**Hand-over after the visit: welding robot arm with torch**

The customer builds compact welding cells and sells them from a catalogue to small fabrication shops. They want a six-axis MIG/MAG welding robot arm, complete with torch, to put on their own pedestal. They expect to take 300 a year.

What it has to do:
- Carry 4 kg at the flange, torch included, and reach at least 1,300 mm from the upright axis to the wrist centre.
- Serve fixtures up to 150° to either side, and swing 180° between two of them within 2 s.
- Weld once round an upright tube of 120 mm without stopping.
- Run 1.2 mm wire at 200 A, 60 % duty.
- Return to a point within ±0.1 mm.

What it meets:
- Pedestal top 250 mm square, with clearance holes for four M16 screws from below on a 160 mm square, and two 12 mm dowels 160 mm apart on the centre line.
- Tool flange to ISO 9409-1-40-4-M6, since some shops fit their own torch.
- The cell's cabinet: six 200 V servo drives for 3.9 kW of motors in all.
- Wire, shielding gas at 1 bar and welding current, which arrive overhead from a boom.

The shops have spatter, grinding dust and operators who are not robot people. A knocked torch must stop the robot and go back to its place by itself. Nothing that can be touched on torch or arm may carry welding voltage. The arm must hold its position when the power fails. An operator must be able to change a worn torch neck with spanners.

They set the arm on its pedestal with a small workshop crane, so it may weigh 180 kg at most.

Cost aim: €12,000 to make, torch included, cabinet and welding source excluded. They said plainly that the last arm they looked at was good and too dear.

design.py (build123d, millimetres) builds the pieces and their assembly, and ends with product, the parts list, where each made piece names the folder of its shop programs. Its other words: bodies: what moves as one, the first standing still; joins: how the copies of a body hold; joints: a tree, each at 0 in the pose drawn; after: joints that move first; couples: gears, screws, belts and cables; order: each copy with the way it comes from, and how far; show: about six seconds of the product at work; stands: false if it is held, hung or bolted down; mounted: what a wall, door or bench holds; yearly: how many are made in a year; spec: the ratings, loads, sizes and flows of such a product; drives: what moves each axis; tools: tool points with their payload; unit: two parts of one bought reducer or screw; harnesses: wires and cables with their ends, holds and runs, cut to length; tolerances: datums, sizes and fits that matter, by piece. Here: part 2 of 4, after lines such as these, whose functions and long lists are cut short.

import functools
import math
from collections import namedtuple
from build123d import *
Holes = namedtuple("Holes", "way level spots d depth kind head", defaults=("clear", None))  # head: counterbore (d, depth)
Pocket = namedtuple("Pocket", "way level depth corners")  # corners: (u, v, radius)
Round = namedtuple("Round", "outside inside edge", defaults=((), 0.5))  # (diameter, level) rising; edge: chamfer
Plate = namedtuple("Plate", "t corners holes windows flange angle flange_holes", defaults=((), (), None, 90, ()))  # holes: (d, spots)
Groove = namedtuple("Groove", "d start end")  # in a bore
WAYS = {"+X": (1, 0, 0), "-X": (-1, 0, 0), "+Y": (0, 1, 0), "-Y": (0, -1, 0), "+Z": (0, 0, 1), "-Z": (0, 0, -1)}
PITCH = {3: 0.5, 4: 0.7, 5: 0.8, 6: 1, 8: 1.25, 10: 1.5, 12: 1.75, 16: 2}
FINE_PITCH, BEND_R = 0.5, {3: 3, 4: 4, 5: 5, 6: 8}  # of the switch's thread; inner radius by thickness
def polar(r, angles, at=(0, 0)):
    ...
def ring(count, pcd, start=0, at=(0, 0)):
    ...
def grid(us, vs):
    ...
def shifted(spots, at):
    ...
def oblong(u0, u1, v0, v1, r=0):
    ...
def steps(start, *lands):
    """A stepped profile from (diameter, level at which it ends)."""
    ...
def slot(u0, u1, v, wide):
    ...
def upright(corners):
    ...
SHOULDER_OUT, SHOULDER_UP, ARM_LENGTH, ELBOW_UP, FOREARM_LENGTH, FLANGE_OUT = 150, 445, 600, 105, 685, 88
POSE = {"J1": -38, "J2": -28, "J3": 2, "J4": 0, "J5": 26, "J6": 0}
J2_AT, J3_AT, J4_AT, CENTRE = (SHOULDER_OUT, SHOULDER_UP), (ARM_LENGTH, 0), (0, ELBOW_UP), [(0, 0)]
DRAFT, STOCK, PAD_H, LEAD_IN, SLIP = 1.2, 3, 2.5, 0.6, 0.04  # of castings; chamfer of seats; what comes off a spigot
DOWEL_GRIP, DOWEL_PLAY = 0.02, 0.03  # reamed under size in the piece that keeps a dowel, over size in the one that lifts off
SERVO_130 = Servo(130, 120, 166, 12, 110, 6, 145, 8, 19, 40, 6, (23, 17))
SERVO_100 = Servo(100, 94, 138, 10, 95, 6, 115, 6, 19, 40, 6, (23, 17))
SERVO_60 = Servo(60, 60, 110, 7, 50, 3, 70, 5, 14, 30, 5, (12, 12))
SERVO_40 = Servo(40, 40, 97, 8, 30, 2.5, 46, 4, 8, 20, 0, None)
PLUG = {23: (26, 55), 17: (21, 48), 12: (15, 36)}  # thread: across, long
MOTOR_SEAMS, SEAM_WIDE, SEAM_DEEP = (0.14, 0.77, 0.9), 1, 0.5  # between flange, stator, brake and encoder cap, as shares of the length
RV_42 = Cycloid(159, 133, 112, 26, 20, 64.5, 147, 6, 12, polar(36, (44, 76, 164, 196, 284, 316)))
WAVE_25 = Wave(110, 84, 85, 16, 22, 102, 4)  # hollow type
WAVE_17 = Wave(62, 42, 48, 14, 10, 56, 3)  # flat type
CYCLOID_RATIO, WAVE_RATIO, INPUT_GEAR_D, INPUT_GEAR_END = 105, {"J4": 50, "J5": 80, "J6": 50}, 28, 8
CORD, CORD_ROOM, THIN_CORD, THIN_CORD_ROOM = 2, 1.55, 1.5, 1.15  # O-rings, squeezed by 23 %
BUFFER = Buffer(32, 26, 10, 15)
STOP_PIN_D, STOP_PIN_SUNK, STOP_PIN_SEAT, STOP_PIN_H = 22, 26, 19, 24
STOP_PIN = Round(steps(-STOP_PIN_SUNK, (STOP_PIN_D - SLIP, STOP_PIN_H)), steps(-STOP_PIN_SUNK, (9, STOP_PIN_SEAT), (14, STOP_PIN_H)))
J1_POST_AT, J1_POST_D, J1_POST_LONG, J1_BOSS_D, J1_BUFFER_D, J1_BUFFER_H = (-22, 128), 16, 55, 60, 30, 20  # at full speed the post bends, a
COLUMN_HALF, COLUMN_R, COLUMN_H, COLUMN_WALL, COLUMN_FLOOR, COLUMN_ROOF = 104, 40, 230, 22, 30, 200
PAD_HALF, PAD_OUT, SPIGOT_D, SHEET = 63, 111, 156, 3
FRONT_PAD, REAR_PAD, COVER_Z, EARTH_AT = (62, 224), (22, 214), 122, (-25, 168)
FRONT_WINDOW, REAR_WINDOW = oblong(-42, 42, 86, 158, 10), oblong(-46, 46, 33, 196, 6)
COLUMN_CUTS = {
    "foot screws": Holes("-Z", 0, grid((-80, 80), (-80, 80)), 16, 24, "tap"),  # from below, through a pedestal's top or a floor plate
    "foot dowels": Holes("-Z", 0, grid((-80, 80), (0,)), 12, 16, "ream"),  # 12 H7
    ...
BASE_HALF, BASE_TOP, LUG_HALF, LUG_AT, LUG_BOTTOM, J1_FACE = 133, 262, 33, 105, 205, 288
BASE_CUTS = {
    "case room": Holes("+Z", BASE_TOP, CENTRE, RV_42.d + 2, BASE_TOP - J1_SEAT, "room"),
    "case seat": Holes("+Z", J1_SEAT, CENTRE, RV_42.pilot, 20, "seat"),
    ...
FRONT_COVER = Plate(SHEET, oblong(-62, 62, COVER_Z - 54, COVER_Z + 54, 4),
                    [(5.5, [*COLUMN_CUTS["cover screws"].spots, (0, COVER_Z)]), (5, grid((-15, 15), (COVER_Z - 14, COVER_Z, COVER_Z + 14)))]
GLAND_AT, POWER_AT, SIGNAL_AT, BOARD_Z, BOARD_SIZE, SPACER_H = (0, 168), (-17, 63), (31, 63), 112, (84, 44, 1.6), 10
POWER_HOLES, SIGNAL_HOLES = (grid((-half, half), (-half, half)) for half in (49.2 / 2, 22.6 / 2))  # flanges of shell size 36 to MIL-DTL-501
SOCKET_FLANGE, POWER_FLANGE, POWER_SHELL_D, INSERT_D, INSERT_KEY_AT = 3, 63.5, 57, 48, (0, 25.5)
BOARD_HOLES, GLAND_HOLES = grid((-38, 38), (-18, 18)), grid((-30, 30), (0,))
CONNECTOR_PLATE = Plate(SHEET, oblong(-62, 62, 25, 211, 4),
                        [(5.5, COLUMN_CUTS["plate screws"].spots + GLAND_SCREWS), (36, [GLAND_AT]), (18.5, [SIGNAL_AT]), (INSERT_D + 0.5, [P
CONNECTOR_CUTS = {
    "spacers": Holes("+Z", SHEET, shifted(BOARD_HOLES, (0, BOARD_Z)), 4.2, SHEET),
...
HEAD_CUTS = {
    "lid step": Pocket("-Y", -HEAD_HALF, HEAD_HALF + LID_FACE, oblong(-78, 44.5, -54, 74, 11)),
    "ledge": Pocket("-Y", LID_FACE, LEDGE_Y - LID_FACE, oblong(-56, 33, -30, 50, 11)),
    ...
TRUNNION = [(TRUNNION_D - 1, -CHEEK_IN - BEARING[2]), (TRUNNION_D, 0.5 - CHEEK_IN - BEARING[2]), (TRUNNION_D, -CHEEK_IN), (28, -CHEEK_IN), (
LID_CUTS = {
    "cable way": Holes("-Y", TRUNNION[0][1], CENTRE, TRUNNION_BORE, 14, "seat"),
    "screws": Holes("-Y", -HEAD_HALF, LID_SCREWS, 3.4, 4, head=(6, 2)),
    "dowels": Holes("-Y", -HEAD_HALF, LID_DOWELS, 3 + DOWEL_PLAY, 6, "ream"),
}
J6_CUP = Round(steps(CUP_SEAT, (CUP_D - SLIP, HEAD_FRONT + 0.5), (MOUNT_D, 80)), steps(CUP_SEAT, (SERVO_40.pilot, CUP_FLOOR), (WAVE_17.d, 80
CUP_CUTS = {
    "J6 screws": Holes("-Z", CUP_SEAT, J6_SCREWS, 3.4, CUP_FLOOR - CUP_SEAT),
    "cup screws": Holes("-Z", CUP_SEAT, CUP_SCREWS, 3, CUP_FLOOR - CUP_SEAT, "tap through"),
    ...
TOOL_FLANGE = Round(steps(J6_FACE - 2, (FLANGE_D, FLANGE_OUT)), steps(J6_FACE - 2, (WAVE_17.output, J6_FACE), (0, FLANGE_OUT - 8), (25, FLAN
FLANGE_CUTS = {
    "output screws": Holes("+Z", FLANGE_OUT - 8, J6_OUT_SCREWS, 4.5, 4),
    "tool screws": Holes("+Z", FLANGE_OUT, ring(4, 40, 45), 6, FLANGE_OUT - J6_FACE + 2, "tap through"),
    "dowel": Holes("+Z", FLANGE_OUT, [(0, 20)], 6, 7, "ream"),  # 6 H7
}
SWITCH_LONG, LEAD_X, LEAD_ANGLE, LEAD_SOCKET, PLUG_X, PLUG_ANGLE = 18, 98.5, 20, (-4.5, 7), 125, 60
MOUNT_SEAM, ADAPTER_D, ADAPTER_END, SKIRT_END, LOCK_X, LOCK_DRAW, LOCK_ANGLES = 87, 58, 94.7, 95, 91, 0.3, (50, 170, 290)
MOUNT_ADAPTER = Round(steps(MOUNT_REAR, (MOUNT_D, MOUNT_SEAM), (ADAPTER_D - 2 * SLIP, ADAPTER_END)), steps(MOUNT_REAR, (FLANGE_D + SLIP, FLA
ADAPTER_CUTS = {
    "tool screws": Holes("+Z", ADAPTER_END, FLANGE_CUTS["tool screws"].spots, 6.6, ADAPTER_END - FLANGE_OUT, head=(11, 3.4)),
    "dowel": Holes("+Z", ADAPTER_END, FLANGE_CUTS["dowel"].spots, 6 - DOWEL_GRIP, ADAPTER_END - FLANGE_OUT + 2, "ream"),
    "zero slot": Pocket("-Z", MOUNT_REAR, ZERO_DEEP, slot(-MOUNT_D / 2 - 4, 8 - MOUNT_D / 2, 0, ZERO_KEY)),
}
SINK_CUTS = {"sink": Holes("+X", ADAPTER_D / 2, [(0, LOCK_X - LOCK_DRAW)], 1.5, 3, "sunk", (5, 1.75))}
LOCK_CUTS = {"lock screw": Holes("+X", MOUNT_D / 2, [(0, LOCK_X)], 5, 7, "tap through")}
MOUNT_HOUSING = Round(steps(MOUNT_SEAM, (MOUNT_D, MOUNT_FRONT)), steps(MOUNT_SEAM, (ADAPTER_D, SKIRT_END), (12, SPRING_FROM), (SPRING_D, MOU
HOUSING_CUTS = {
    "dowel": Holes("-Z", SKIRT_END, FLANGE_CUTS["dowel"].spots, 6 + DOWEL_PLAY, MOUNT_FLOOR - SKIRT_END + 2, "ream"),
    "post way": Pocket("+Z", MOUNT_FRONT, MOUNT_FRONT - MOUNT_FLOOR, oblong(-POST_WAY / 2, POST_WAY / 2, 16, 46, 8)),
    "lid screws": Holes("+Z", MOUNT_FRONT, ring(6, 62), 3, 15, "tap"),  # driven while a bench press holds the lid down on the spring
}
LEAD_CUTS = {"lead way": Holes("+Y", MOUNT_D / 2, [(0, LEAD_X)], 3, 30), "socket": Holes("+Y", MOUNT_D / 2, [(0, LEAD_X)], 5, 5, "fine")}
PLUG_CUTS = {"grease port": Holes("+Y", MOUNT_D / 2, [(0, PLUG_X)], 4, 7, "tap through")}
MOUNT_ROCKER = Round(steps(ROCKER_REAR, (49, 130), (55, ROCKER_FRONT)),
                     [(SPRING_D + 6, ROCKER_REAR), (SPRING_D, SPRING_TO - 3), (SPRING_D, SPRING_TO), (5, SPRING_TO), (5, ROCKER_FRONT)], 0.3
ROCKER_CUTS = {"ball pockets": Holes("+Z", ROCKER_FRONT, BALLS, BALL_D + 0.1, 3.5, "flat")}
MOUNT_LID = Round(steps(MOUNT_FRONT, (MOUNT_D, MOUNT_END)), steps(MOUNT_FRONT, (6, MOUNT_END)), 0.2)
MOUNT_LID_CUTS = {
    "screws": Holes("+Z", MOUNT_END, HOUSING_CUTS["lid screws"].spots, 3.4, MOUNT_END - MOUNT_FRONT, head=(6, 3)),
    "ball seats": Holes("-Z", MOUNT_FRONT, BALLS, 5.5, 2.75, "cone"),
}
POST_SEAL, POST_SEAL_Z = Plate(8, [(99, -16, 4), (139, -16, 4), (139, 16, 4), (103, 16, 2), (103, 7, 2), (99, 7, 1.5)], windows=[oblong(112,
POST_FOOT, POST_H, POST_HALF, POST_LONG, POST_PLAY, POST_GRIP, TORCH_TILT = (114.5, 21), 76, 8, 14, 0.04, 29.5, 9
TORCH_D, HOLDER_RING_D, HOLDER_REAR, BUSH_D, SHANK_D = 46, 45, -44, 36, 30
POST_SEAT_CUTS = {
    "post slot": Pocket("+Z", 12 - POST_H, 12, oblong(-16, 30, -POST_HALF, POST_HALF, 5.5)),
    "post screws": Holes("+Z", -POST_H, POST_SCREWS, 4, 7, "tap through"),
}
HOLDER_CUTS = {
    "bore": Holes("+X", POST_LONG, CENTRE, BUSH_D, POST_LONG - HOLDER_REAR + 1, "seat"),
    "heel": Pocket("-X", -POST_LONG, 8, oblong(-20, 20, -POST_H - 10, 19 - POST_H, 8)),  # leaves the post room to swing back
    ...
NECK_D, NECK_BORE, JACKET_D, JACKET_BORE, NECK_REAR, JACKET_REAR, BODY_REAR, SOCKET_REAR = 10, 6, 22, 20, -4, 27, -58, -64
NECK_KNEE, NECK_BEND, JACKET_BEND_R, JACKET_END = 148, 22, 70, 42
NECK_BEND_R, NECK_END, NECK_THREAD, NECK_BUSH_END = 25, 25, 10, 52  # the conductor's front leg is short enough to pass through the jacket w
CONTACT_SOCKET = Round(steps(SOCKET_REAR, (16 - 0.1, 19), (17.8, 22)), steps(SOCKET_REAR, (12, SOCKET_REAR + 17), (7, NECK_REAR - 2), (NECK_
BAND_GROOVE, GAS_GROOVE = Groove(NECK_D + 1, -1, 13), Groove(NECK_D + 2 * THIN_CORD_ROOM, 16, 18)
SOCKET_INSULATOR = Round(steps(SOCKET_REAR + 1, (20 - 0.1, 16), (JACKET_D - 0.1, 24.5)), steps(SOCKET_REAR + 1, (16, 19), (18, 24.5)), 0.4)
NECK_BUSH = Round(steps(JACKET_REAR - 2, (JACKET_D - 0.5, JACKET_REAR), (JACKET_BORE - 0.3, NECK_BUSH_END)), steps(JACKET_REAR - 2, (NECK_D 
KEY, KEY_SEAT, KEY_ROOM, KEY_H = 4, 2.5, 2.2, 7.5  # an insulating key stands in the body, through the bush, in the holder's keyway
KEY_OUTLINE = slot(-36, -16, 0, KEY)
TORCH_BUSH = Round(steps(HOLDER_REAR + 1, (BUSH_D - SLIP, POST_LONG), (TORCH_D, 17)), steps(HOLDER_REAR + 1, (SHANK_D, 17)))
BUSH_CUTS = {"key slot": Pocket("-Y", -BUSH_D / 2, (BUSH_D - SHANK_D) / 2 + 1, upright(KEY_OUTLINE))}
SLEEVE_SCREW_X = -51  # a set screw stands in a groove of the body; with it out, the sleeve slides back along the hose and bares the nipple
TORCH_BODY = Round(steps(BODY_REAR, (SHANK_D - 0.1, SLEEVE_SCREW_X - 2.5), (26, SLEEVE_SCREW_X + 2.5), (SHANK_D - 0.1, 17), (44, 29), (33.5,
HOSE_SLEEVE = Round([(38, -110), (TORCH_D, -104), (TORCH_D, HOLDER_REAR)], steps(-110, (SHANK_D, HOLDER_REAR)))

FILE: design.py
SLEEVE_CUTS = {"lead slot": Pocket("+X", TORCH_D / 2, 9, upright(slot(-68, HOLDER_REAR + 4, 0, 4))), "set screw": Holes("-X", -TORCH_D / 2, [(0, SLEEVE_SCREW_X)], 4, 9, "tap through")}
UNION_NUT, UNION_NUT_FLATS = Round([(44, 30), (44, 45), (32, 56)], steps(30, (36, 44.5), (34.5, 48), (26.5, 56))), ring(6, 41 / math.cos(math.radians(30)))
NECK_FERRULE = Round(steps(42, (33, 48), (26, 76)), steps(42, (JACKET_D + 0.1, 76)))
NECK_PIN_AT = (0, -14)  # a new neck points the way the old one did
BODY_FLATS = 36  # across, on the collar: a second spanner holds the body there while the union nut is turned
BODY_CUTS = {"pin": Holes("+Z", 42, [NECK_PIN_AT], 2 - DOWEL_GRIP, 6, "ream"), "key seat": Pocket("-Y", -SHANK_D / 2, KEY_SEAT, upright(KEY_OUTLINE)),
             **{f"flat {k}": Pocket(way, sum(WAYS[way]) * TORCH_D / 2, (TORCH_D - BODY_FLATS) / 2, oblong(-16, 16, 15, 31)) for k, way in enumerate(("+X", "-X"), 1)}}
FERRULE_CUTS = {"pin": Holes("-Z", 42, [NECK_PIN_AT], 2 + DOWEL_PLAY, 4, "ream")}
SEAT_BORE, NECK_FACE = 18, NECK_END - JACKET_END  # the tip holder is screwed tight against the conductor's end
NOZZLE_SEAT = Round(steps(-4, (25, 3), (20.5, 5), (22, 16)), steps(-4, (JACKET_D + 0.1, 0), (SEAT_BORE + 0.1, 16)), 0.3)
TIP_HOLDER = Round(steps(NECK_FACE - 9, (15, 0), (13, 54), (10, 64)), steps(NECK_FACE - 9, (NECK_D, NECK_FACE), (6.5, 34), (4.2, 51), (6, 64)))
TIP_HOLDER_RELIEF = Groove(NECK_D + 0.3, NECK_FACE - 2, NECK_FACE)
TIP_HOLDER_CUTS = {"gas holes": Holes("+X", 6.5, [(0, 24), (0, 30)], 2.5, 13),
                   **{f"flat {k}": Pocket("+Z", 54, 10, oblong(-9, 9, *sorted((5.5 * side, 13 * side)), 3.2)) for k, side in enumerate((1, -1), 1)}}  # 11 across
NOZZLE_INSULATOR = Round(steps(0, (SEAT_BORE - 0.1, 16), (20.6, 19.9)), steps(0, (13.2, 19.9)), 0.3)
GAS_NOZZLE = Round([(25, 3), (25, 24), (24, 24), (24, 26), (25, 26), (25, 60), (18, 88)], [*steps(3, (22, 17), (21, 20), (19, 57)), (15, 62), (15, 88)], 0.3)
CONTACT_TIP = Round([*steps(56, (6, 62), (4.6, 64), (8, 80)), (5, 86)], [(2.5, 56), (2.5, 72), (1.4, 72.3), (1.4, 86)], 0.3)  # M6; a cone leads the 1.2 mm wire in
TIP_FLATS = {f"flat {k}": Pocket("+Z", 86, 12, oblong(-8, 8, *sorted((3.5 * side, 11 * side)), 3.2)) for k, side in enumerate((1, -1), 1)}  # 7 across

# ---- Frames of the links: x forward, y to the left, z up; in the upper arm x runs up to the elbow and z to the rear
WORLD = Location()
TURRET = Rot(0, 0, POSE["J1"] - 90)
ARM = TURRET * Pos(SHOULDER_OUT, 0, SHOULDER_UP) * Rot(0, POSE["J2"] - 90, 0)
ELBOW = ARM * Pos(ARM_LENGTH, 0, 0) * Rot(0, POSE["J3"] + 90, 0)
FOREARM = ELBOW * Pos(FOREARM_LENGTH, 0, ELBOW_UP)
HEAD = FOREARM * Rot(0, POSE["J5"], 0)
ON_POST = Pos(POST_FOOT[0], 0, POST_FOOT[1]) * Rot(0, TORCH_TILT, 0) * Pos(0, 0, POST_H)
TORCH = HEAD * ON_POST
TIP = TORCH * Pos(NECK_KNEE, 0, 0) * Rot(0, NECK_BEND, 0) * Pos(JACKET_END, 0, 0)
FEEDER_SEAT = ELBOW * ON_BRACKET
FEEDER_STAND = FEEDER_SEAT * Pos(0, 0, INSULATOR_T)
FEEDER = FEEDER_STAND * OUTLET


# ---- Sketches and features
def spot(way, level, u=0, v=0):
    return Vector({"X": (level, u, v), "Y": (u, level, v), "Z": (u, v, level)}[way[1]])


def on(way, level=0, at=(0, 0), x=None):
    """The place on a face, with z out of it."""
    return Plane(spot(way, level, *at), x_dir=WAYS[x or ("+Y" if way[1] == "X" else "+X")], z_dir=WAYS[way]).location


def arcs(corners):
    """Start, middle, end and radius of each rounded corner of a polygon."""
    points, found = [Vector(c[0], c[1]) for c in corners], []
    for k, (p, corner) in enumerate(zip(points, corners)):
        r = corner[2] if len(corner) > 2 else 0
        if not r:
            found.append((p, p, p, 0))
            continue
        a, b = (points[k - 1] - p).normalized(), (points[(k + 1) % len(points)] - p).normalized()
        half = math.acos(a.dot(b)) / 2
        found.append((p + a * r / math.tan(half), p + (a + b).normalized() * (r / math.sin(half) - r), p + b * r / math.tan(half), r))
    return found


def outline(way, level, corners):
    """The sketch of a polygon with rounded corners, facing that way."""
    bends = [[spot(way, level, p.X, p.Y) for p in bend[:3]] for bend in arcs(corners)]
    edges = []
    for (a, middle, b), following in zip(bends, bends[1:] + bends[:1]):
        if (a - b).length > 1e-6:
            edges.append(Edge.make_three_point_arc(a, middle, b))
        edges.append(Edge.make_line(b, following[0]))
    face = Face(Wire(edges))
    return face if face.normal_at().dot(Vector(WAYS[way])) > 0 else -face


def disc(way, level, d, at=(0, 0)):
    return Face(Wire.make_circle(d / 2, Plane(on(way, level, at))))


def spun(profile):
    """The solid of a closed (diameter, level) profile about z."""
    return Solid.revolve(outline("-Y", 0, [(d / 2, *rest) for d, *rest in profile]), 360, Axis.Z)


def filled(profile):
    return spun([(0, profile[0][1]), *profile, (0, profile[-1][1])])


def chamfered(piece):
    """Outside and inside of a turned piece, with its square outer edges broken."""
    sides = []
    for side, sign in ((piece.outside, 1), (piece.inside, -1)):
        ends = [(side[0][0] - sign * 9, side[0][1]), *side, (side[-1][0] - sign * 9, side[-1][1])] if side else []
        points = []
        for before, (d, z), after in zip(ends, ends[1:], ends[2:]):
            if d and before[1] == z and after[0] == d and sign * (d - before[0]) > 6 * piece.edge:
                points += [(d - 2 * sign * piece.edge, z), (d, z + piece.edge)]
            elif d and after[1] == z and before[0] == d and sign * (d - after[0]) > 6 * piece.edge:
                points += [(d, z - piece.edge), (d - 2 * sign * piece.edge, z)]
            else:
                points.append((d, z))
        sides.append(points)
    return sides


def half_section(piece):
    outside, inside = chamfered(piece)
    inside = inside or [(0, outside[0][1]), (0, outside[-1][1])]
    return outline("-Y", 0, [(d / 2, z) for d, z in outside + inside[::-1]])


def drilled(row):
    """Diameter and depth of the drill that goes before tap or reamer, and the depth of the finished size."""
    if row.kind in ("tap", "tap through", "port"):
        core = {8: 6.8, 12: 10.2}.get(row.d, row.d - PITCH[row.d])
        if row.kind == "port":
            return core, row.depth, (row.head[1] if row.head else 0) + (11 if row.d == 8 else 2 * row.d)
        return core, row.depth + 2 * PITCH[row.d] * (row.kind == "tap"), row.depth
    if row.kind == "fine":
        return row.d - FINE_PITCH, row.depth + 3 * FINE_PITCH, row.depth
    return round(row.d) - (0.15 if row.d < 13 else 0.25) if row.kind == "ream" else row.d, row.depth, row.depth


def hole_form(row):
    core, bottom, sized = drilled(row)
    if row.kind == "cone":
        return spun([(0, 0), (row.d, 0), (0, -row.depth)])
    if row.kind == "sunk":
        profile = [(row.head[0], 0), (row.d, -row.head[1])]
    elif row.head:
        profile = [(row.head[0], 0), (row.head[0], -row.head[1]), (row.d, -row.head[1])]
    else:
        profile = [(row.d + 2 * LEAD_IN, 0), (row.d, -LEAD_IN)] if row.kind == "seat" else [(row.d, 0)]
    if bottom > sized:
        return spun([(0, 0), *profile, (row.d, -sized), (core, -sized), (core, -bottom), (0, -bottom - core / 2 * math.tan(math.radians(20)))])
    return filled([*profile, (row.d, -sized)])


def machine(cuts, frame=WORLD):
    """Cuts the pockets, seats and holes of a table from the piece that is being built."""
    for row in cuts.values():
        if isinstance(row, Pocket):
            extrude(frame * outline(row.way, row.level, row.corners), -row.depth, mode=Mode.SUBTRACT)
        else:
            form = hole_form(row)
            add([frame * on(row.way, row.level, at) * form for at in row.spots], mode=Mode.SUBTRACT)


def face_off(way, level):
    split(bisect_by=Plane(on(way, level)), keep=Keep.BOTTOM)


def drafted(y0, y1, z0, z1, r, part):
    """A rounded section that is highest at the parting and leans in to both sides."""
    low, high = (abs(y - part) * math.tan(math.radians(DRAFT)) for y in (y0, y1))
    return [(part, z0, 0), (y1, z0 + high, r), (y1, z1 - high, r), (part, z1, 0), (y0, z1 - low, r), (y0, z0 + low, r)]


def leaning(solid, way, level, part):
    """Gives draft to an end face that crosses the parting."""
    for side in (1, -1):
        solid = solid.split(Plane(spot(way, level) + (0, part, 0), z_dir=Vector(WAYS[way]) + (0, side * math.tan(math.radians(DRAFT)), 0)), Keep.BOTTOM)
    return solid


def row_at(rows, x):
    """The row at x, on curves through the given rows that never overshoot them."""
    rates = [[(q - p) / (b[0] - a[0]) for p, q in zip(a, b)] for a, b in zip(rows, rows[1:])]
    slopes = [rates[0], *([2 * p * q / (p + q) if p * q > 0 else 0 for p, q in zip(a, b)] for a, b in zip(rates, rates[1:])), rates[-1]]
    k = min(sum(row[0] <= x for row in rows), len(rows) - 1) - 1
    h = rows[k + 1][0] - rows[k][0]
    t = (x - rows[k][0]) / h
    return [(1 + 2 * t) * (1 - t) ** 2 * a + t * (1 - t) ** 2 * h * p + t * t * (3 - 2 * t) * b + t * t * (t - 1) * h * q
            for a, b, p, q in zip(rows[k], rows[k + 1], slopes[k], slopes[k + 1])]


def sections(rows, part, step=12):
    """Sketches at even steps along x, for a loft."""
    start, length = rows[0][0], rows[-1][0] - rows[0][0]
    count = round(length / step)
    return [outline("+X", x, drafted(*row_at(rows, x)[1:], part)) for x in (start + length * k / count for k in range(count + 1))]


def barrel(r, y0, y1, part, low_edge, high_edge):
    """A hub about z with draft from the parting and rounded edges."""
    low, high = (2 * r - 2 * abs(y - part) * math.tan(math.radians(DRAFT)) for y in (y0, y1))
    return filled([(low, y0, low_edge), (2 * r, part), (high, y1, high_edge)])


def cast_bore(d, part):
    """A hole about z that leaves stock, and draws to both sides of the parting."""
    return filled([(d - 2 * STOCK + 3, part - 100), (d - 2 * STOCK - 3, part), (d - 2 * STOCK + 3, part + 100)])


def raised(wall, pad):
    """A pad that follows its wall, and so has its draft."""
    place = Pos(pad.at[0], 0, pad.at[1]) * Rot(0, 90 - pad.angle, 0)
    out = Plane(place).z_dir
    return Pos(out * PAD_H) * wall & Solid.extrude(place * outline("+Z", -8, pad.corners), out * 16)


def gear_outline(teeth, level):
    """The section across helical involute teeth of 20 degrees, the first on +x."""
    pitch, angle = FACE_MODULE * teeth / 2, math.atan(math.tan(math.radians(20)) * FACE_MODULE / MODULE)
    base, root, tip = pitch * math.cos(angle), pitch - 1.25 * MODULE, pitch + MODULE + 0.2
    radii = [max(base, root) + (tip - max(base, root)) * k / 2 for k in range(3)]
    rolled = lambda a: math.tan(a) - a
    half = lambda r: math.degrees((math.pi * FACE_MODULE / 2 - BACKLASH) / (2 * pitch) + rolled(angle) - rolled(math.acos(min(base / r, 1))))
    point = lambda r, a: spot("+Z", level, *polar(r, [a])[0])
    edges = []
    for a in (360 * k / teeth for k in range(teeth)):
        for side in (-1, 1):
            edges.append(Edge.make_three_point_arc(*(point(r, a + side * half(r)) for r in radii)))
            if base > root:
                edges.append(Edge.make_line(point(root, a + side * half(root)), point(base, a + side * half(root))))
        edges.append(Edge.make_line(point(tip, a - half(tip)), point(tip, a + half(tip))))
        edges.append(Edge.make_line(point(root, a + half(root)), point(root, a + 360 / teeth - half(root))))
    return Face(Wire(edges))


# ---- Castings: first as they leave the sand, then machined
@functools.cache
def column_skin():
    with BuildPart() as skin:
        section = drafted(-COLUMN_HALF, COLUMN_HALF, -COLUMN_HALF, COLUMN_HALF, COLUMN_R, 0)
        extrude(outline("+Z", -5, [(x, y, r) for y, x, r in section]), COLUMN_H + 10)
        for way, sign, (low, high) in (("-Y", -1, FRONT_PAD), ("+Y", 1, REAR_PAD)):
            foot = outline(way, sign * (COLUMN_HALF - 2), oblong(-PAD_HALF - 3, PAD_HALF + 3, low - 16, high + 3, 8))
            loft([foot, outline(way, sign * (PAD_OUT + STOCK), oblong(-PAD_HALF, PAD_HALF, low + 4, high, 5))], ruled=True)
    return skin.part


@functools.cache
def column_core():
    half = COLUMN_HALF - COLUMN_WALL
    with BuildPart() as core:
        extrude(outline("+Z", COLUMN_FLOOR, oblong(-half, half, -half, half, COLUMN_R - COLUMN_WALL)), COLUMN_ROOF - COLUMN_FLOOR)
        fillet(core.edges().filter_by(Plane.XY), 5)
        extrude(disc("+Z", -35, 90), 70)
        extrude(disc("+Z", COLUMN_ROOF - 5, SPIGOT_D - 2 * STOCK), 70)
        extrude(outline("-Y", -half + 6, FRONT_WINDOW), 50, taper=DRAFT)
        extrude(outline("+Y", half - 6, REAR_WINDOW), 50, taper=DRAFT)
    return core.part


def make_column():
    skin, core = column_skin(), column_core()
    with BuildPart() as column:
        add(skin)
        add(core, mode=Mode.SUBTRACT)
        for way, level in (("-Z", 0), ("+Z", COLUMN_H), ("-Y", -PAD_OUT), ("+Y", PAD_OUT)):
            face_off(way, level)
        machine(COLUMN_CUTS)
    return column.part


@functools.cache
def base_skin():
    part = COLUMN_H - STOCK
    lugs = [shifted(oblong(-LUG_HALF, LUG_HALF, -LUG_HALF, LUG_HALF, 22), at) for at in grid((-LUG_AT, LUG_AT), (-LUG_AT, LUG_AT))]
    with BuildPart() as skin:
        extrude(outline("+Z", part, oblong(-BASE_HALF, BASE_HALF, -BASE_HALF, BASE_HALF, 30)), BASE_TOP + STOCK - part, taper=DRAFT)
        chamfer(skin.edges().group_by(Axis.Z)[-1], 9)
        for lug in lugs:
            with BuildPart() as corner:
                extrude(outline("+Z", part, lug), BASE_TOP + STOCK - part, taper=DRAFT)
                extrude(outline("-Z", part, lug), part - LUG_BOTTOM, taper=DRAFT)
                fillet(corner.edges().group_by(Axis.Z)[-1], 12)
                fillet(corner.edges().group_by(Axis.Z)[0], 3)
        extrude(disc("+Z", part, J1_BOSS_D, J1_POST_AT), BASE_TOP + STOCK - part, taper=DRAFT)
        half = COLUMN_HALF + 3  # the lugs reach down past the column's corners
        extrude(outline("+Z", LUG_BOTTOM, oblong(-half, half, -half, half, COLUMN_R + 2)), part - LUG_BOTTOM, taper=2, mode=Mode.SUBTRACT)
        extrude(disc("-Z", part, SPIGOT_D + 2 * STOCK), part - LUG_BOTTOM + 5.5, taper=DRAFT)
        extrude(disc("-Z", BASE_TOP + STOCK, RV_42.pilot - 2 * STOCK), BASE_TOP - part, taper=2, mode=Mode.SUBTRACT)
    return skin.part


BASE_UNDERSIDE = oblong(-COLUMN_HALF - 1.5, COLUMN_HALF + 1.5, -COLUMN_HALF - 1.5, COLUMN_HALF + 1.5, COLUMN_R + 1)


def make_base_head():
    skin = base_skin()
    with BuildPart() as base:
        add(skin)
        face_off("+Z", BASE_TOP)
        extrude(outline("-Z", COLUMN_H, BASE_UNDERSIDE), 40, mode=Mode.SUBTRACT)
        add(filled([(SPIGOT_D - 2 * LEAD_IN, LUG_BOTTOM), (SPIGOT_D - 0.1, LUG_BOTTOM + LEAD_IN), (SPIGOT_D - 0.1, COLUMN_H)]))
        machine(BASE_CUTS)
    return base.part


@functools.cache
def turret_skin():
    with BuildPart() as skin:
        extrude(outline("+Y", TURRET_PART, SHOULDER_WALL), SHOULDER_FACE - TURRET_PART, taper=DRAFT)
        fillet(skin.edges().group_by(Axis.Y)[-1], 7)
        extrude(outline("-Y", TURRET_PART, SHOULDER_WALL), 1.5, taper=DRAFT)
        add(raised(skin.part, NOSE_PAD))
        for way in ("+Y", "-Y"):
            extrude(outline(way, TURRET_PART, J1_LUG), J1_LUG_HALF, taper=DRAFT)
        add(on("+Y", 0, J2_AT) * barrel(BARREL_R, J2_MOTOR_FACE - STOCK, BARREL_FACE + STOCK, TURRET_PART, 4.5, 4))
        body = loft(sections(TURRET_ROWS, TURRET_PART), mode=Mode.PRIVATE)
        add(leaning(leaning(body, "-X", TURRET_ROWS[0][0] + 1, TURRET_PART), "+X", TURRET_ROWS[-1][0] - 1, TURRET_PART))
        at, face = J2_BUFFERS["rear"]
        extrude(disc("+Y", TURRET_PART, BUFFER.d + 4, at), face + STOCK - TURRET_PART, taper=DRAFT)
        add(on("+Y", 0, J2_AT) * cast_bore(SERVO_130.pilot, TURRET_PART), mode=Mode.SUBTRACT)
        for pocket in TURRET_POCKETS:
            extrude(outline("-Y", TURRET_PART - 1, pocket), 120, taper=-2, mode=Mode.SUBTRACT)
    return skin.part


def turret_core():
    return filled([(26, TURRET_BOTTOM - 20), (26, 333), (87, 333, 5), (87, TURRET_TOP + 20)])


def make_turret():
    skin = turret_skin()
    with BuildPart() as turret:
        add(skin)
        machine(TURRET_CUTS)
    return turret.part


def arm_section(x, over=0):
    """Drafted flanks, round inner edges and bevelled outer ones; over: how far outside the skin."""
    _, inner, outer, half, r, wide, deep = row_at(ARM_ROWS, x)
    lean = math.tan(math.radians(DRAFT))
    side = [(inner - over, half + over - lean * (ARM_PART - inner), r + over), (ARM_PART, half + over, 0),
            (outer - deep + over / 3, half + over - lean * (outer - deep - ARM_PART), BEVEL_R + over), (outer + over, half - wide + over / 2, BEVEL_R + over)]
    return outline("+X", x, side + [(y, -z, radius) for y, z, radius in reversed(side)])


@functools.cache
def arm_skin():
    start, end, lean = ARM_ROWS[0][0], ARM_ROWS[-1][0], 2 * math.tan(math.radians(DRAFT))
    across = lambda hub, y: 2 * hub.r - lean * abs(y - ARM_PART)
    crest = J2_HUB.outer - HUB_BEVEL[1]
    crown = [(across(J2_HUB, crest), crest, 3 * BEVEL_R), (2 * (J2_HUB.r - HUB_BEVEL[0]), J2_HUB.outer, BEVEL_R)]
    with BuildPart() as skin:
        add(leaning(loft([arm_section(start + (end - start) * k / 46) for k in range(47)], mode=Mode.PRIVATE), "+X", end - 1, ARM_PART))
        for hub, outside in ((J2_HUB, crown), (J3_HUB, [])):
            add(on("+Y", 0, (hub.x, 0)) * filled([(across(hub, hub.inner - STOCK), hub.inner - STOCK, 4), (2 * hub.r, ARM_PART), *outside]))
        with BuildPart() as lug:
            extrude(outline("-Y", ARM_PART, ARM_LUG), ARM_PART - LUG_FACE, taper=DRAFT)
            fillet(lug.edges().group_by(Axis.Y)[0], 1.5)
        extrude(outline("-Y", ARM_PART, ARM_BUFFER_SEAT), ARM_PART - LUG_FACE + STOCK, taper=DRAFT)
        extrude(outline("+Y", ARM_PART, ARM_BUFFER_SEAT), 5, taper=45)
        for at in ARM_CUTS["guard screws"].spots:
            add(on("+Y", 0, at) * filled([(BOSS_FOOT_D + 1, ARM_PART + 8), (BOSS_FOOT_D, ARM_CHANNEL_FLOOR + 3), (BOSS_D, ARM_CUTS["guard screws"].level + STOCK)]))
        with BuildPart(mode=Mode.SUBTRACT) as channel:
            extrude(outline("+Y", ARM_CHANNEL_FLOOR, ARM_CHANNEL), 28, taper=-6)
            fillet(channel.edges().group_by(Axis.Y)[0], 4)
        for hub, room in zip(ARM_HUBS, (ARM_CUTS["J2 case room"], ARM_CUTS["J3 case room"])):
            add(on("+Y", 0, (hub.x, 0)) * filled([(room.d - 2 * STOCK, hub.inner - 6), (room.d - 2 * STOCK - 2, hub.inner + room.depth - STOCK, 3)]), mode=Mode.SUBTRACT)
            add(on("+Y", 0, (hub.x, 0)) * filled([(hub.recess - 4, hub.floor + STOCK, 3), (hub.recess, hub.outer - 3), (hub.recess + 6, hub.outer + 2)]), mode=Mode.SUBTRACT)
    return skin.part


@functools.cache
def arm_core():
    rows = [row_at(ARM_ROWS, ARM_ROOM[0] + (ARM_ROOM[1] - ARM_ROOM[0]) * k / 20) for k in range(21)]
    with BuildPart() as core:
        room = loft([outline("+X", x, drafted(inner + ARM_WALL, ARM_CHANNEL_FLOOR - ARM_WALL, ARM_WALL - half, half - ARM_WALL, 3, ARM_PART)) for x, inner, _, half, *_ in rows], mode=Mode.PRIVATE)
        add(leaning(leaning(room, "-X", ARM_ROOM[0] + 1, ARM_PART), "+X", ARM_ROOM[1] - 1, ARM_PART))
        for x in ARM_WINDOWS:
            extrude(outline("-Y", ARM_PART - 4, shifted(ARM_WINDOW, (x, 0))), 50, taper=DRAFT)
    return core.part


def make_upper_arm():
    skin, core = arm_skin(), arm_core()
    with BuildPart() as arm:
        add(skin)
        add(core, mode=Mode.SUBTRACT)
        face_off("+Y", ARM_CUTS["guard screws"].level)
        machine(ARM_CUTS)
    return arm.part

@functools.cache
def elbow_skin():
    with BuildPart() as skin:
        extrude(outline("+Y", ELBOW_PART, ELBOW_WEB), ELBOW_SIDE - ELBOW_PART, taper=DRAFT)
        fillet(skin.edges().group_by(Axis.Y)[-1], 6)
        extrude(outline("-Y", ELBOW_PART, ELBOW_WEB), 3, taper=DRAFT)
        add(on("+Y") * filled([(2 * J3_BARREL_R - 18, J3_MOTOR_FACE - STOCK), (2 * J3_BARREL_R, ELBOW_PART), (2 * J3_BARREL_R - 2, J3_BARREL_FACE + STOCK, 3)]))
        add(leaning(loft(sections(ELBOW_ROWS, ELBOW_PART, 9), mode=Mode.PRIVATE), "-X", ELBOW_ROWS[0][0] + 0.5, ELBOW_PART))
        chin = loft(sections(ELBOW_CHIN, ELBOW_PART, 22), mode=Mode.PRIVATE)
        add(chin + raised(chin, CHIN_PAD))
        extrude(outline("-Y", -40, ELBOW_EAR), STOCK - EAR_FACE - 40, taper=DRAFT)
        extrude(outline("+Y", ELBOW_PART, FEEDER_LUG), FEEDER_LUG_TOP - ELBOW_PART, taper=DRAFT)
        extrude(outline("-Y", ELBOW_PART, FEEDER_LUG), ELBOW_PART - J3_MOTOR_FACE + STOCK, taper=DRAFT)
        add(on("+Y") * cast_bore(SERVO_100.pilot, ELBOW_PART), mode=Mode.SUBTRACT)
        extrude(outline("-Y", ELBOW_PART - 1, ELBOW_POCKET), 110, taper=-2, mode=Mode.SUBTRACT)
    return skin.part


def elbow_core():
    return on("+X", 0, J4_AT) * filled([(70, J4_SEAT - 33, 5), (70, J4_SEAT + STOCK), (WAVE_25.d - 2 * STOCK, J4_SEAT + STOCK, 4), (WAVE_25.d - 2 * STOCK, ELBOW_FRONT + 20)])


def make_elbow_housing():
    skin = elbow_skin()
    with BuildPart() as elbow:
        add(skin)
        face_off("+X", ELBOW_FRONT)
        face_off("-Y", EAR_FACE)
        machine(ELBOW_CUTS)
    return elbow.part


@functools.cache
def forearm_skin():
    """Neck and wrist box, with the gap of the fork still filled."""
    with BuildPart() as skin:
        reaching = [(x - 5 * (x == BOX_REAR), z, r) for x, z, r in CHEEK]
        extrude(outline("+Y", 0, reaching), NEAR_FACE + STOCK, taper=DRAFT)
        extrude(outline("-Y", 0, reaching), STOCK - FAR_FACE, taper=DRAFT)
        face_off("-X", BOX_REAR)
        loft(sections(FOREARM_ROWS, 0, 11))
    return skin.part


@functools.cache
def forearm_core():
    with BuildPart() as core:
        loft(sections(FOREARM_ROOM, 0, 16))
        extrude(outline("-Y", -40, FAR_WINDOW), 40, taper=DRAFT)
    return core.part


def fork_gap():
    return Solid.extrude(outline("+Z", -60, [(CROTCH_X, -80, 0), (60, -80, 0), (60, CHEEK_IN - STOCK, 0), (CROTCH_X, CHEEK_IN - STOCK, 5)]), (0, 0, 120))


def make_forearm():
    skin, core = forearm_skin(), forearm_core()
    with BuildPart() as forearm:
        add(skin)
        add([core, fork_gap()], mode=Mode.SUBTRACT)
        for way, level in (("-X", ROOT_X), ("+Y", NEAR_FACE), ("-Y", FAR_FACE)):
            face_off(way, level)
        machine(FOREARM_CUTS)
    return forearm.part


# ---- Sheet pieces
def flange_of(plate):
    """The place where the bend ends."""
    r = plate.t + BEND_R[plate.t]
    return Pos(0, 0, r) * Rot(0, -plate.angle, 0) * Pos(0, 0, -r)


def sheet_piece(plate, cuts={}):
    t = plate.t
    with BuildPart() as sheet:
        extrude(outline("+Z", 0, plate.corners), t)
        for d, spots in plate.holes:
            with Locations(*spots):
                Hole(d / 2)
        for window in plate.windows:
            extrude(outline("+Z", 0, window), t, mode=Mode.SUBTRACT)
        if plate.flange:
            y0, y1 = plate.flange[0][1], plate.flange[-1][1]
            revolve(outline("+X", 0, oblong(y0, y1, 0, t)), Axis((0, 0, t + BEND_R[t]), (0, -1, 0)), plate.angle)
            extrude(flange_of(plate) * outline("+Z", 0, plate.flange), t)
            machine({d: Holes("+Z", t, spots, d, t) for d, spots in plate.flange_holes}, flange_of(plate))
        machine(cuts)
    return sheet.part


def make_front_cover():
    return sheet_piece(FRONT_COVER)


def make_connector_plate():
    return sheet_piece(CONNECTOR_PLATE, CONNECTOR_CUTS)


def make_tail_bracket():
    return sheet_piece(TAIL_BRACKET)


def make_guard_plate():
    return sheet_piece(GUARD_PLATE)


def make_front_plate():
    return sheet_piece(FRONT_PLATE)


def make_conduit_guard():
    return sheet_piece(CONDUIT_GUARD)


def make_feeder_bracket():
    return sheet_piece(FEEDER_BRACKET)


def make_side_cover():
    return sheet_piece(SIDE_COVER)


def make_support_cover():
    return sheet_piece(SUPPORT_COVER)


def make_post_seal():
    return sheet_piece(POST_SEAL)


JACK_CUTS = {"jack screw": Holes("+X", 2 * SHEET, [(0, JACK_Y - BELT_FLOOR)], 4, SHEET, "tap through")}


def make_motor_plate():
    return sheet_piece(MOTOR_PLATE, JACK_CUTS)


def make_encoder_board():
    long, wide, t = BOARD_SIZE
    return sheet_piece(Plate(t, oblong(-long / 2, long / 2, -wide / 2, wide / 2), [(3.2, BOARD_HOLES)]))


# ---- Milled pieces
def make_wrist_support():
    with BuildPart() as support:
        extrude(outline("+Y", -NEAR_FACE, SUPPORT), NEAR_FACE - CHEEK_IN)
        machine(SUPPORT_CUTS)
    return support.part


def make_wrist_head():
    with BuildPart() as head:
        extrude(outline("+Y", -HEAD_HALF, HEAD_SIDE), 2 * HEAD_HALF)
        chamfer(head.edges().group_by(Axis.Y)[-1], LEAD_IN)
        machine(HEAD_CUTS)
    return head.part


def make_head_lid():
    with BuildPart() as lid:
        extrude(outline("+Y", -HEAD_HALF, LID), HEAD_HALF + LID_FACE)
        add(on("+Y") * filled(TRUNNION))
        machine(LID_CUTS)
    return lid.part


HOLDER_BLEND = 8


def holder_section(level):
    with BuildSketch(Plane.YZ.offset(level)) as section:
        Circle(TORCH_D / 2)
        Rectangle(2 * POST_HALF - POST_PLAY, POST_H, align=(Align.CENTER, Align.MAX))
        fillet(section.vertices().filter_by_position(Axis.Y, -TORCH_D / 2, -1), HOLDER_BLEND)
    return section.sketch


def make_torch_holder():
    with BuildPart() as holder:
        extrude(holder_section(-POST_LONG), 2 * POST_LONG)
        extrude(disc("+X", HOLDER_REAR, HOLDER_RING_D), -POST_LONG - HOLDER_REAR)
        extrude(outline("+X", HOLDER_REAR, oblong(-KEY / 2, KEY / 2, -BUSH_D / 2 - KEY_ROOM, 0)), POST_LONG - HOLDER_REAR, mode=Mode.SUBTRACT)
        machine(HOLDER_CUTS)
    return holder.part


def make_torch_key():
    with BuildPart() as key:
        extrude(outline("+Z", 0, KEY_OUTLINE), KEY_H)
    return key.part


def make_feeder_insulator():
    with BuildPart() as insulator:
        extrude(outline("+Z", 0, INSULATOR), INSULATOR_T)
        machine(INSULATOR_CUTS)
    return insulator.part


# ---- Turned pieces
def turned_piece(piece, cuts={}, grooves=()):
    with BuildPart() as turned:
        revolve(half_section(piece), Axis.Z)
        for groove in grooves:
            extrude(disc("+Z", groove.start, groove.d), groove.end - groove.start, mode=Mode.SUBTRACT)
        machine(cuts)
    return turned.part


def gear_piece(piece, teeth, helix, cuts):
    twist = math.degrees(2 * math.tan(math.radians(helix)) / (FACE_MODULE * teeth))  # a millimetre
    start, end = piece.outside[0][1] - 1, GEAR_TO + 1
    section = Rot(0, 0, twist * (start - GEAR_FROM)) * gear_outline(teeth, start)
    with BuildPart() as gear:
        revolve(half_section(piece), Axis.Z)
        add(Solid.extrude_linear_with_rotation(section, (0, 0, start), (0, 0, end - start), twist * (end - start)), mode=Mode.INTERSECT)
        machine(cuts)
    return gear.part


def make_j4_wheel():
    return gear_piece(J4_WHEEL, WHEEL_TEETH, -HELIX, WHEEL_CUTS)


KEYWAY_TOP = SERVO_60.shaft / 2 + 2.3  # DIN 6885


def make_j4_pinion():
    toothed = gear_piece(J4_PINION, PINION_TEETH, HELIX, PINION_CUTS)
    with BuildPart() as pinion:
        add(toothed)
        extrude(outline("-Z", GEAR_TO, oblong(0, KEYWAY_TOP, -SERVO_60.key / 2, SERVO_60.key / 2)), 30, mode=Mode.SUBTRACT)
    return pinion.part


def make_belt_pulley():
    with BuildPart() as pulley:
        revolve(half_section(BELT_PULLEY), Axis.Z)
        with BuildSketch(Plane.XY.offset(BELT_PULLEY.outside[1][1])):
            with PolarLocations(PULLEY_D / 2 - GROOVE_DEPTH + GROOVE_D, PULLEY_TEETH):
                SlotOverall(2 * GROOVE_D, GROOVE_D)
        extrude(amount=10, mode=Mode.SUBTRACT)
        machine(PULLEY_CUTS)
    return pulley.part


def make_stop_pin():
    return turned_piece(STOP_PIN)


def make_feeder_bush():
    return turned_piece(FEEDER_BUSH)


def make_cable_sleeve():
    return turned_piece(CABLE_SLEEVE)


def make_root_ring():
    return turned_piece(ROOT_RING, RING_CUTS)


def make_j6_cup():
    return turned_piece(J6_CUP, CUP_CUTS)


def make_tool_flange():
    return turned_piece(TOOL_FLANGE, FLANGE_CUTS)


POST_SEAT_FRAME, LEAD_FRAME, PLUG_FRAME = on("+X").inverse() * ON_POST, Rot(0, 0, -LEAD_ANGLE), Rot(0, 0, -PLUG_ANGLE)
LOCK_FRAMES = [Rot(0, 0, angle) for angle in LOCK_ANGLES]


def make_mount_adapter():
    with BuildPart() as adapter:
        revolve(half_section(MOUNT_ADAPTER), Axis.Z)
        machine(ADAPTER_CUTS)
        for frame in LOCK_FRAMES:
            machine(SINK_CUTS, frame)
    return adapter.part


def make_mount_housing():
    with BuildPart() as housing:
        revolve(half_section(MOUNT_HOUSING), Axis.Z)
        machine(HOUSING_CUTS)
        machine(LEAD_CUTS, LEAD_FRAME)
        machine(PLUG_CUTS, PLUG_FRAME)
        for frame in LOCK_FRAMES:
            machine(LOCK_CUTS, frame)
    return housing.part


def make_mount_rocker():
    with BuildPart() as rocker:
        revolve(half_section(MOUNT_ROCKER), Axis.Z)
        machine(ROCKER_CUTS)
        machine(POST_SEAT_CUTS, POST_SEAT_FRAME)
    return rocker.part


def make_mount_lid():
    return turned_piece(MOUNT_LID, MOUNT_LID_CUTS)


def make_torch_bush():
    return turned_piece(TORCH_BUSH, BUSH_CUTS)


def make_torch_body():
    return turned_piece(TORCH_BODY, BODY_CUTS)


def make_socket_insulator():
    return turned_piece(SOCKET_INSULATOR)


def make_contact_socket():
    return turned_piece(CONTACT_SOCKET, grooves=[BAND_GROOVE, GAS_GROOVE])


def make_neck_bush():
    return turned_piece(NECK_BUSH)


def make_hose_sleeve():
    return turned_piece(HOSE_SLEEVE, SLEEVE_CUTS)


def make_union_nut():
    with BuildPart() as nut:
        revolve(half_section(UNION_NUT), Axis.Z)
        extrude(outline("+Z", 0, UNION_NUT_FLATS), UNION_NUT.outside[-1][1], mode=Mode.INTERSECT)
    return nut.part


def make_neck_ferrule():
    return turned_piece(NECK_FERRULE, FERRULE_CUTS)


def make_tip_holder():
    return turned_piece(TIP_HOLDER, TIP_HOLDER_CUTS, [TIP_HOLDER_RELIEF])


def make_nozzle_seat():
    return turned_piece(NOZZLE_SEAT)


def make_gas_nozzle():
    return turned_piece(GAS_NOZZLE)


def make_contact_tip():
    return turned_piece(CONTACT_TIP, TIP_FLATS)


def swan_neck(d, bore, start, end, radius=NECK_BEND_R):
    with BuildPart() as neck:
        with BuildLine(Plane.XZ):
            FilletPolyline((start, 0), (NECK_KNEE, 0), polar(end, [-NECK_BEND], (NECK_KNEE, 0))[0], radius=radius)
        with BuildSketch(Plane.YZ.offset(start)):
            Circle(d / 2)
            Circle(bore / 2, mode=Mode.SUBTRACT)
        sweep()
    return neck.part


def make_torch_neck():
    return swan_neck(NECK_D, NECK_BORE, NECK_REAR, NECK_END)


def make_neck_jacket():
    return swan_neck(JACKET_D, JACKET_BORE, JACKET_REAR, JACKET_END, JACKET_BEND_R)


def tube(d, bore, length):
    with BuildPart() as piece:
        extrude(disc("+Z", 0, d), length)
        Hole(bore / 2)
    return piece.part


# ---- Bought units
def grooved(d, level, way=1):
    """The points of an O-ring groove in a spigot."""
    return [(d, level), (d - 3.1, level), (d - 3.1, level + 2.7 * way), (d, level + 2.7 * way)]


def rotor_profile(servo, gap=0):
    """Shaft with encoder disc, brake disc and magnet core."""
    profile = [(servo.shaft + gap / 10, 4 - servo.length - gap)]
    for share, start, end in ((0.4, 0.9, 0.88), (0.6, 0.72, 0.68), (0.55, 0.58, 0.14)):
        d, z0, z1 = round(share * servo.frame) + 2 * gap, -round(start * servo.length) - gap, gap - round(end * servo.length)
        profile += [(profile[0][0], z0), (d, z0), (d, z1), (profile[0][0], z1)]
    return profile + [(profile[0][0], servo.shaft_h + gap)]


def socket_mouths(servo):
    """Power socket, then encoder socket."""
    if not servo.plugs:
        return [(servo.frame / 2 + 3, 0, z) for z in (-66, -86)]
    wide = PLUG[servo.plugs[0]][0]
    return [(servo.body / 2 + wide / 2 + 2, side * (wide / 2 + 2), wide + 4 - servo.length) for side in (1, -1)]


def key_block(servo, play=0):
    return Pos(servo.shaft / 2, 0, servo.shaft_h - 3) * Solid.make_box(servo.key - 1 + play, servo.key + play / 5, 20 + 30 * play, Plane((-3, -servo.key / 2 - play / 10, -20 - 30 * play)))


def make_motor_case(servo):
    half, body = servo.frame / 2, servo.body / 2
    notch = round(servo.pcd / 2 / math.sqrt(2) - servo.screw)
    corner = [(body, notch - 1, 2), (notch, notch, servo.screw / 2), (notch - 1, body, 2)] if servo.plugs else [(body, body, 6)]
    with BuildPart() as case:
        extrude(outline("-Z", 0, oblong(-half, half, -half, half, 0.15 * servo.frame)), servo.flange)
        extrude(outline("-Z", 0, [(c * u - s * v, s * u + c * v, r) for c, s in ((1, 0), (0, 1), (-1, 0), (0, -1)) for u, v, r in corner]), servo.length)
        add(filled([(servo.pilot - SLIP, 0), *(grooved(servo.pilot - SLIP, 1.6) if servo.pilot_h > 5 else []), (servo.pilot - SLIP, servo.pilot_h)]))
        if servo.plugs:
            for level in (-round(share * servo.length) for share in MOTOR_SEAMS):
                with BuildSketch(Plane.XY.offset(level)):
                    Rectangle(servo.frame + 2, servo.frame + 2)
                    Rectangle(servo.body - 2 * SEAM_DEEP, servo.body - 2 * SEAM_DEEP, mode=Mode.SUBTRACT)
                extrude(amount=SEAM_WIDE, mode=Mode.SUBTRACT)
            add(filled([(0.7 * servo.body, -servo.length - 8, 3), (0.75 * servo.body, -servo.length)]))
            machine({"screws": Holes("+Z", 0, ring(4, servo.pcd, 45), 1.1 * servo.screw, servo.flange)})
            for (x, y, z), thread in zip(socket_mouths(servo), servo.plugs):
                r = PLUG[thread][0] / 2
                extrude(outline("-Z", z, oblong(body - 4, x + r, y - r, y + r, 3)), z + servo.length - 2)
                machine({"socket": Holes("+Z", z, [(x, y)], thread, 11)})
        else:
            machine({"screws": Holes("+Z", 0, SMALL_MOTOR_SCREWS, servo.screw, servo.flange + 1)})
            for x, y, z in socket_mouths(servo):
                extrude(outline("-X", x, oblong(-8, 8, z - 5, z + 5)), 4)
        add(filled(rotor_profile(servo, 0.5)), mode=Mode.SUBTRACT)
    return case.part


def make_motor_rotor(servo):
    with BuildPart() as rotor:
        add(filled(rotor_profile(servo)))
        if servo.key:
            add(key_block(servo))
            machine({"end screw": Holes("+Z", servo.shaft_h, CENTRE, servo.key, 18)})
        else:
            extrude(outline("-X", 0.5 - servo.shaft / 2, oblong(-4, 4, 6, servo.shaft_h)), 1, mode=Mode.SUBTRACT)
    return rotor.part


@functools.cache
def make_plug(thread):
    d, length = PLUG[thread]
    return turned_piece(Round(steps(-8, (thread, 0), (d, length / 3), (d - 4, length / 3 + 3), (d - 1, length - 10), (d - 5, length))))


def make_cycloid_case(unit):
    back = -unit.front - unit.flange
    with BuildPart() as case:
        add(spun([(unit.carrier + 0.1, -4), (unit.pilot - SLIP, -4), (unit.pilot - SLIP, -unit.front), (unit.d, -unit.front), (unit.d, back), (unit.pilot - SLIP, back),
                  *grooved(unit.pilot - SLIP, back - 6, -1), (unit.pilot - SLIP, 2 - unit.length), (unit.carrier + 0.1, 2 - unit.length),
                  (unit.carrier + 0.1, back), (unit.carrier - 9, back), (unit.carrier - 9, -unit.front), (unit.carrier + 0.1, -unit.front)]))
        machine({"screws": Holes("+Z", -unit.front, ring(16, unit.pcd, 11.25), 1.1 * unit.screw, unit.flange)})
    return case.part

def make_cycloid_carrier(unit):
    back = -unit.front - unit.flange
    with BuildPart() as carrier:
        revolve(half_section(Round(steps(-unit.length, (unit.carrier - SLIP, back - 0.05), (unit.carrier - 10, 0.05 - unit.front), (unit.carrier - SLIP, 0)), steps(-unit.length, (INPUT_GEAR_D + 2, 0)))), Axis.Z)
        add(spun(oblong(unit.carrier - 12.7, unit.carrier - 7.3, -1.55, 0)), mode=Mode.SUBTRACT)
        machine({"screws": Holes("+Z", 0, unit.out_spots, unit.out_screw, 2 * unit.out_screw)})
    return carrier.part


def make_input_gear(reach):
    """Comes with its reducer; reach is from the motor's flange to the reducer's output face."""
    servo, end = SERVO_100, reach - INPUT_GEAR_END
    with BuildPart() as gear:
        revolve(half_section(Round(steps(8, (INPUT_GEAR_D, 50), (20, end - 12), (INPUT_GEAR_D - 1, end)), steps(8, (servo.shaft + 0.02, servo.shaft_h), (6.6, 50), (11, end)))), Axis.Z)
        add(key_block(servo, 0.3), mode=Mode.SUBTRACT)
    return gear.part


def make_wave_housing(unit):
    back = -unit.front - unit.flange
    outside = steps(back - 10, (unit.pilot - SLIP, back), (unit.d - 0.2, -unit.front)) if unit is WAVE_25 else steps(back, (unit.d - SLIP, -unit.front), (unit.pilot - SLIP, -7))
    inside = steps(back - 10, (HOLLOW_SHAFT_D + 0.06, back), (unit.output + 0.06, -unit.front)) if unit is WAVE_25 else steps(back, (16.06, back + 1.5), (unit.output + 0.06, -7))
    return turned_piece(Round(outside, inside, 0.3), {"screws": Holes("+Z", -unit.front, ring(12, unit.pcd, 15), unit.screw + 0.4, unit.flange)})


def make_wave_output(unit, spots):
    back = 2 - unit.front - unit.flange
    return turned_piece(Round(steps(back, (unit.output - SLIP, 0)), steps(back, (unit.output - 4, -12), (HOLLOW_BORE if unit is WAVE_25 else 9, 0)), 0.3), {"screws": Holes("+Z", 0, spots, 4, 11)})


def make_hollow_generator():
    end = HOLLOW_END - J4_FACE
    return turned_piece(Round(steps(end, (HOLLOW_SHAFT_D - SLIP, -35), (WAVE_25.output - 5, -24), (HOLLOW_SHAFT_D, -13)), steps(end, (HOLLOW_BORE, -13)), 0.3),
                        {"screws": Holes("-Z", end, WHEEL_CUTS["screws"].spots, 3, 9)})


def make_j5_generator():
    end = J5_FACE - 65
    with BuildPart() as generator:
        add(filled(steps(end, (7.98, -24.5), (16, -21), (WAVE_17.output - 5, -13))))
        extrude(outline("+X", 3.5, oblong(-4, 4, end, -25)), 1, mode=Mode.SUBTRACT)
    return generator.part


def make_j6_generator():
    return turned_piece(Round(steps(-29, (16, -21), (WAVE_17.output - 5, -13)), steps(-29, (SERVO_40.shaft, -13)), 0.3))


def make_belt():
    with BuildPart() as belt:
        with BuildSketch(Plane.XY.shift_origin((J5_MOTOR_X / 2, 0, 0))):
            SlotCenterToCenter(-J5_MOTOR_X, PULLEY_D + 2 * BELT_T)
            SlotCenterToCenter(-J5_MOTOR_X, PULLEY_D, mode=Mode.SUBTRACT)
        extrude(amount=BELT_TO - BELT_FROM)
    return belt.part


def make_o_ring(bore, cord=CORD):
    with BuildPart() as o_ring:
        Torus((bore + cord) / 2, cord / 2)
    return o_ring.part


def make_shaft_seal(bore, d, width):
    return spun([(bore - 0.4, 0), (bore + 3, 0), (bore + 3, width - 2), (d - 3, width - 2), (d - 3, 0), (d + 0.1, 0), (d + 0.1, width), (bore + 1, width)])


def make_buffer(size):
    hole, well = 1.05 * size.screw, CAP_HEAD[size.screw][0] + 0.5
    return spun([(hole, 0), (size.d, 0), (size.d, size.h, (size.d - well) / 5), (well, size.h), (well, size.seat), (hole, size.seat)])


def make_stop_sleeve():
    bore = STOP_PIN_D - 0.4
    return spun([(bore, 0), (BUFFER.d, 0), (BUFFER.d, BUFFER.h, 3), (bore, BUFFER.h)])


def make_conduit_clamp(bore, high, dip=0):
    with BuildPart() as clamp:
        extrude(outline("+X", -10, [(-31, 0, 0), (31, 0, 0), (31, high, 1), (-31, high, 1)]), 20)
        machine({"conduit": Holes("+X", 20, CENTRE, bore, 40)}, Pos(0, 0, high / 2) * Rot(0, -dip, 0))
        machine({"screws": Holes("+Z", high, CLAMP_SCREWS, 5.5, high)})
    return clamp.part


GLAND_TURN, GLAND_ANGLE, GLAND_SWIVEL = 34, 15, 150
GLAND_KNEE = Rot(0, 0, GLAND_SWIVEL) * Pos(0, -GLAND_TURN, 12)
GLAND_MOUTH = GLAND_KNEE * Rot(GLAND_ANGLE, 0, 0) * Pos(0, GLAND_TURN, 0)


def make_conduit_gland():
    with BuildPart() as gland:
        extrude(outline("+Z", 0, oblong(-36, 36, -24, 24, 14)), 12)
        for d, collar, mode in ((39, 44, Mode.ADD), (32, CLAMP_BORE, Mode.SUBTRACT)):
            revolve(disc("+Z", 12, d), Axis.X.located(GLAND_KNEE), GLAND_ANGLE, mode=mode)
            extrude(GLAND_MOUTH * disc("+Z", 0, collar), 20, mode=mode)
        machine({"cable way": Holes("+Z", 12, CENTRE, 32, 12), "screws": Holes("-Z", 0, GLAND_HOLES, 5.5, 12)})
    return gland.part


FITTING_TURN = 24
FITTING_SCREWS = shifted(ELBOW_CUTS["fitting screws"].spots, (-CABLE_WAY[0], -CABLE_WAY[1]))


def make_conduit_elbow():
    with BuildPart() as fitting:
        for at in FITTING_SCREWS:
            with BuildSketch():
                SlotCenterPoint((at[0] / 2, at[1] / 2), at, 10)
            extrude(amount=3)
        for d, collar, mode in ((38, 54, Mode.ADD), (29, CONDUIT_D, Mode.SUBTRACT)):
            extrude(disc("+Z", 0, d), FITTING_OUT - FITTING_TURN, mode=mode)
            revolve(disc("+Z", FITTING_OUT - FITTING_TURN, d), Axis((FITTING_TURN, 0, FITTING_OUT - FITTING_TURN), (0, 1, 0)), 90, mode=mode)
            extrude(disc("+X", FITTING_TURN, collar, (0, FITTING_OUT)), 18, mode=mode)
        machine({"screws": Holes("+Z", 3, FITTING_SCREWS, 4.5, 3)})
    return fitting.part


def make_grommet():
    return turned_piece(Round(steps(-6, (22.4, 0), (27, 1.5)), steps(-6, (20.5, 1.5))))


def make_trunnion_bush():
    d, long = TRUNNION_BORE - 0.1, LID_FACE - TRUNNION[0][1]
    with BuildPart() as bush:
        add(spun([(16, -2, 1.9), (23, -2, 1), (23, 0), (d, 0), (d, long), (d + 1.4, long), (d, long + 2.5), (16, long + 2.5, 1.3)]))
        with BuildSketch(Plane.XY.offset(3)):
            with PolarLocations(d / 2, 6):
                Rectangle(6, 0.6)
        extrude(amount=long, mode=Mode.SUBTRACT)
    return bush.part


def make_cable_clip(bore, reach=CLIP_REACH):
    with BuildPart() as clip:
        extrude(outline("+Z", 0, oblong(-4, 4, -reach - 4, 2, 1)), 3)
        extrude(outline("+Z", 0, oblong(-3, 3, -2, 2)), CLIP_H[bore])
        extrude(disc("+X", -3, bore + 3, (0, CLIP_H[bore])), 6)
        machine({"cable": Holes("+X", 3, [(0, CLIP_H[bore])], bore, 6), "screw": Holes("+Z", 3, [(0, -reach)], 4.3, 3)})
    return clip.part


def make_power_socket():
    half = POWER_FLANGE / 2
    with BuildPart() as socket:
        extrude(outline("+Z", 0, oblong(-half, half, -half, half, 6)), SOCKET_FLANGE)
        extrude(disc("+Z", 0, POWER_SHELL_D), 18)
        machine({"insert": Holes("-Z", 0, CENTRE, INSERT_D, 18, head=(INSERT_D + 2, 2)), "key": Holes("-Z", 0, [INSERT_KEY_AT], 2.5, 2),
                 "screws": Holes("-Z", 0, POWER_HOLES, 4.4, SOCKET_FLANGE)})
    return socket.part


def make_power_insert():
    with BuildPart() as insert:
        revolve(half_section(Round(steps(-12, (INSERT_D, 0), (INSERT_D + 2, 2), (INSERT_D, 10)))), Axis.Z)
        extrude(disc("+Z", 0, 2.5, INSERT_KEY_AT), 2)
        machine({"contacts": Holes("+Z", 10, ring(8, 14) + ring(16, 27) + ring(24, 40), 1.6, 4)})
    return insert.part


def make_signal_socket():
    with BuildPart() as socket:
        extrude(outline("+Z", 0, oblong(-14, 14, -14, 14, 2.5)), SOCKET_FLANGE)
        revolve(half_section(Round(steps(-10, (18, 0), (23, 24)))), Axis.Z)
        machine({"mouth": Holes("+Z", 24, CENTRE, 19, 12), "screws": Holes("-Z", 0, SIGNAL_HOLES, 3.2, SOCKET_FLANGE)})
    return socket.part


def make_cell_holder():
    with BuildPart() as holder:
        extrude(outline("+Z", -29, oblong(-24.5, 24.5, 0, 21)), 58)
        machine({"cells": Holes("-Z", -25, shifted(CELLS, (0, 0.15)), 14.6, 50.3), "screw": Holes("-Y", 0, CENTRE, 5, 8)})
    return holder.part


def make_cell():
    return filled([(13.5, 0), (14.3, 0.5), (14.3, 48.6), (13.5, 49.1), (5.1, 49.1), (5.1, 50.3)])
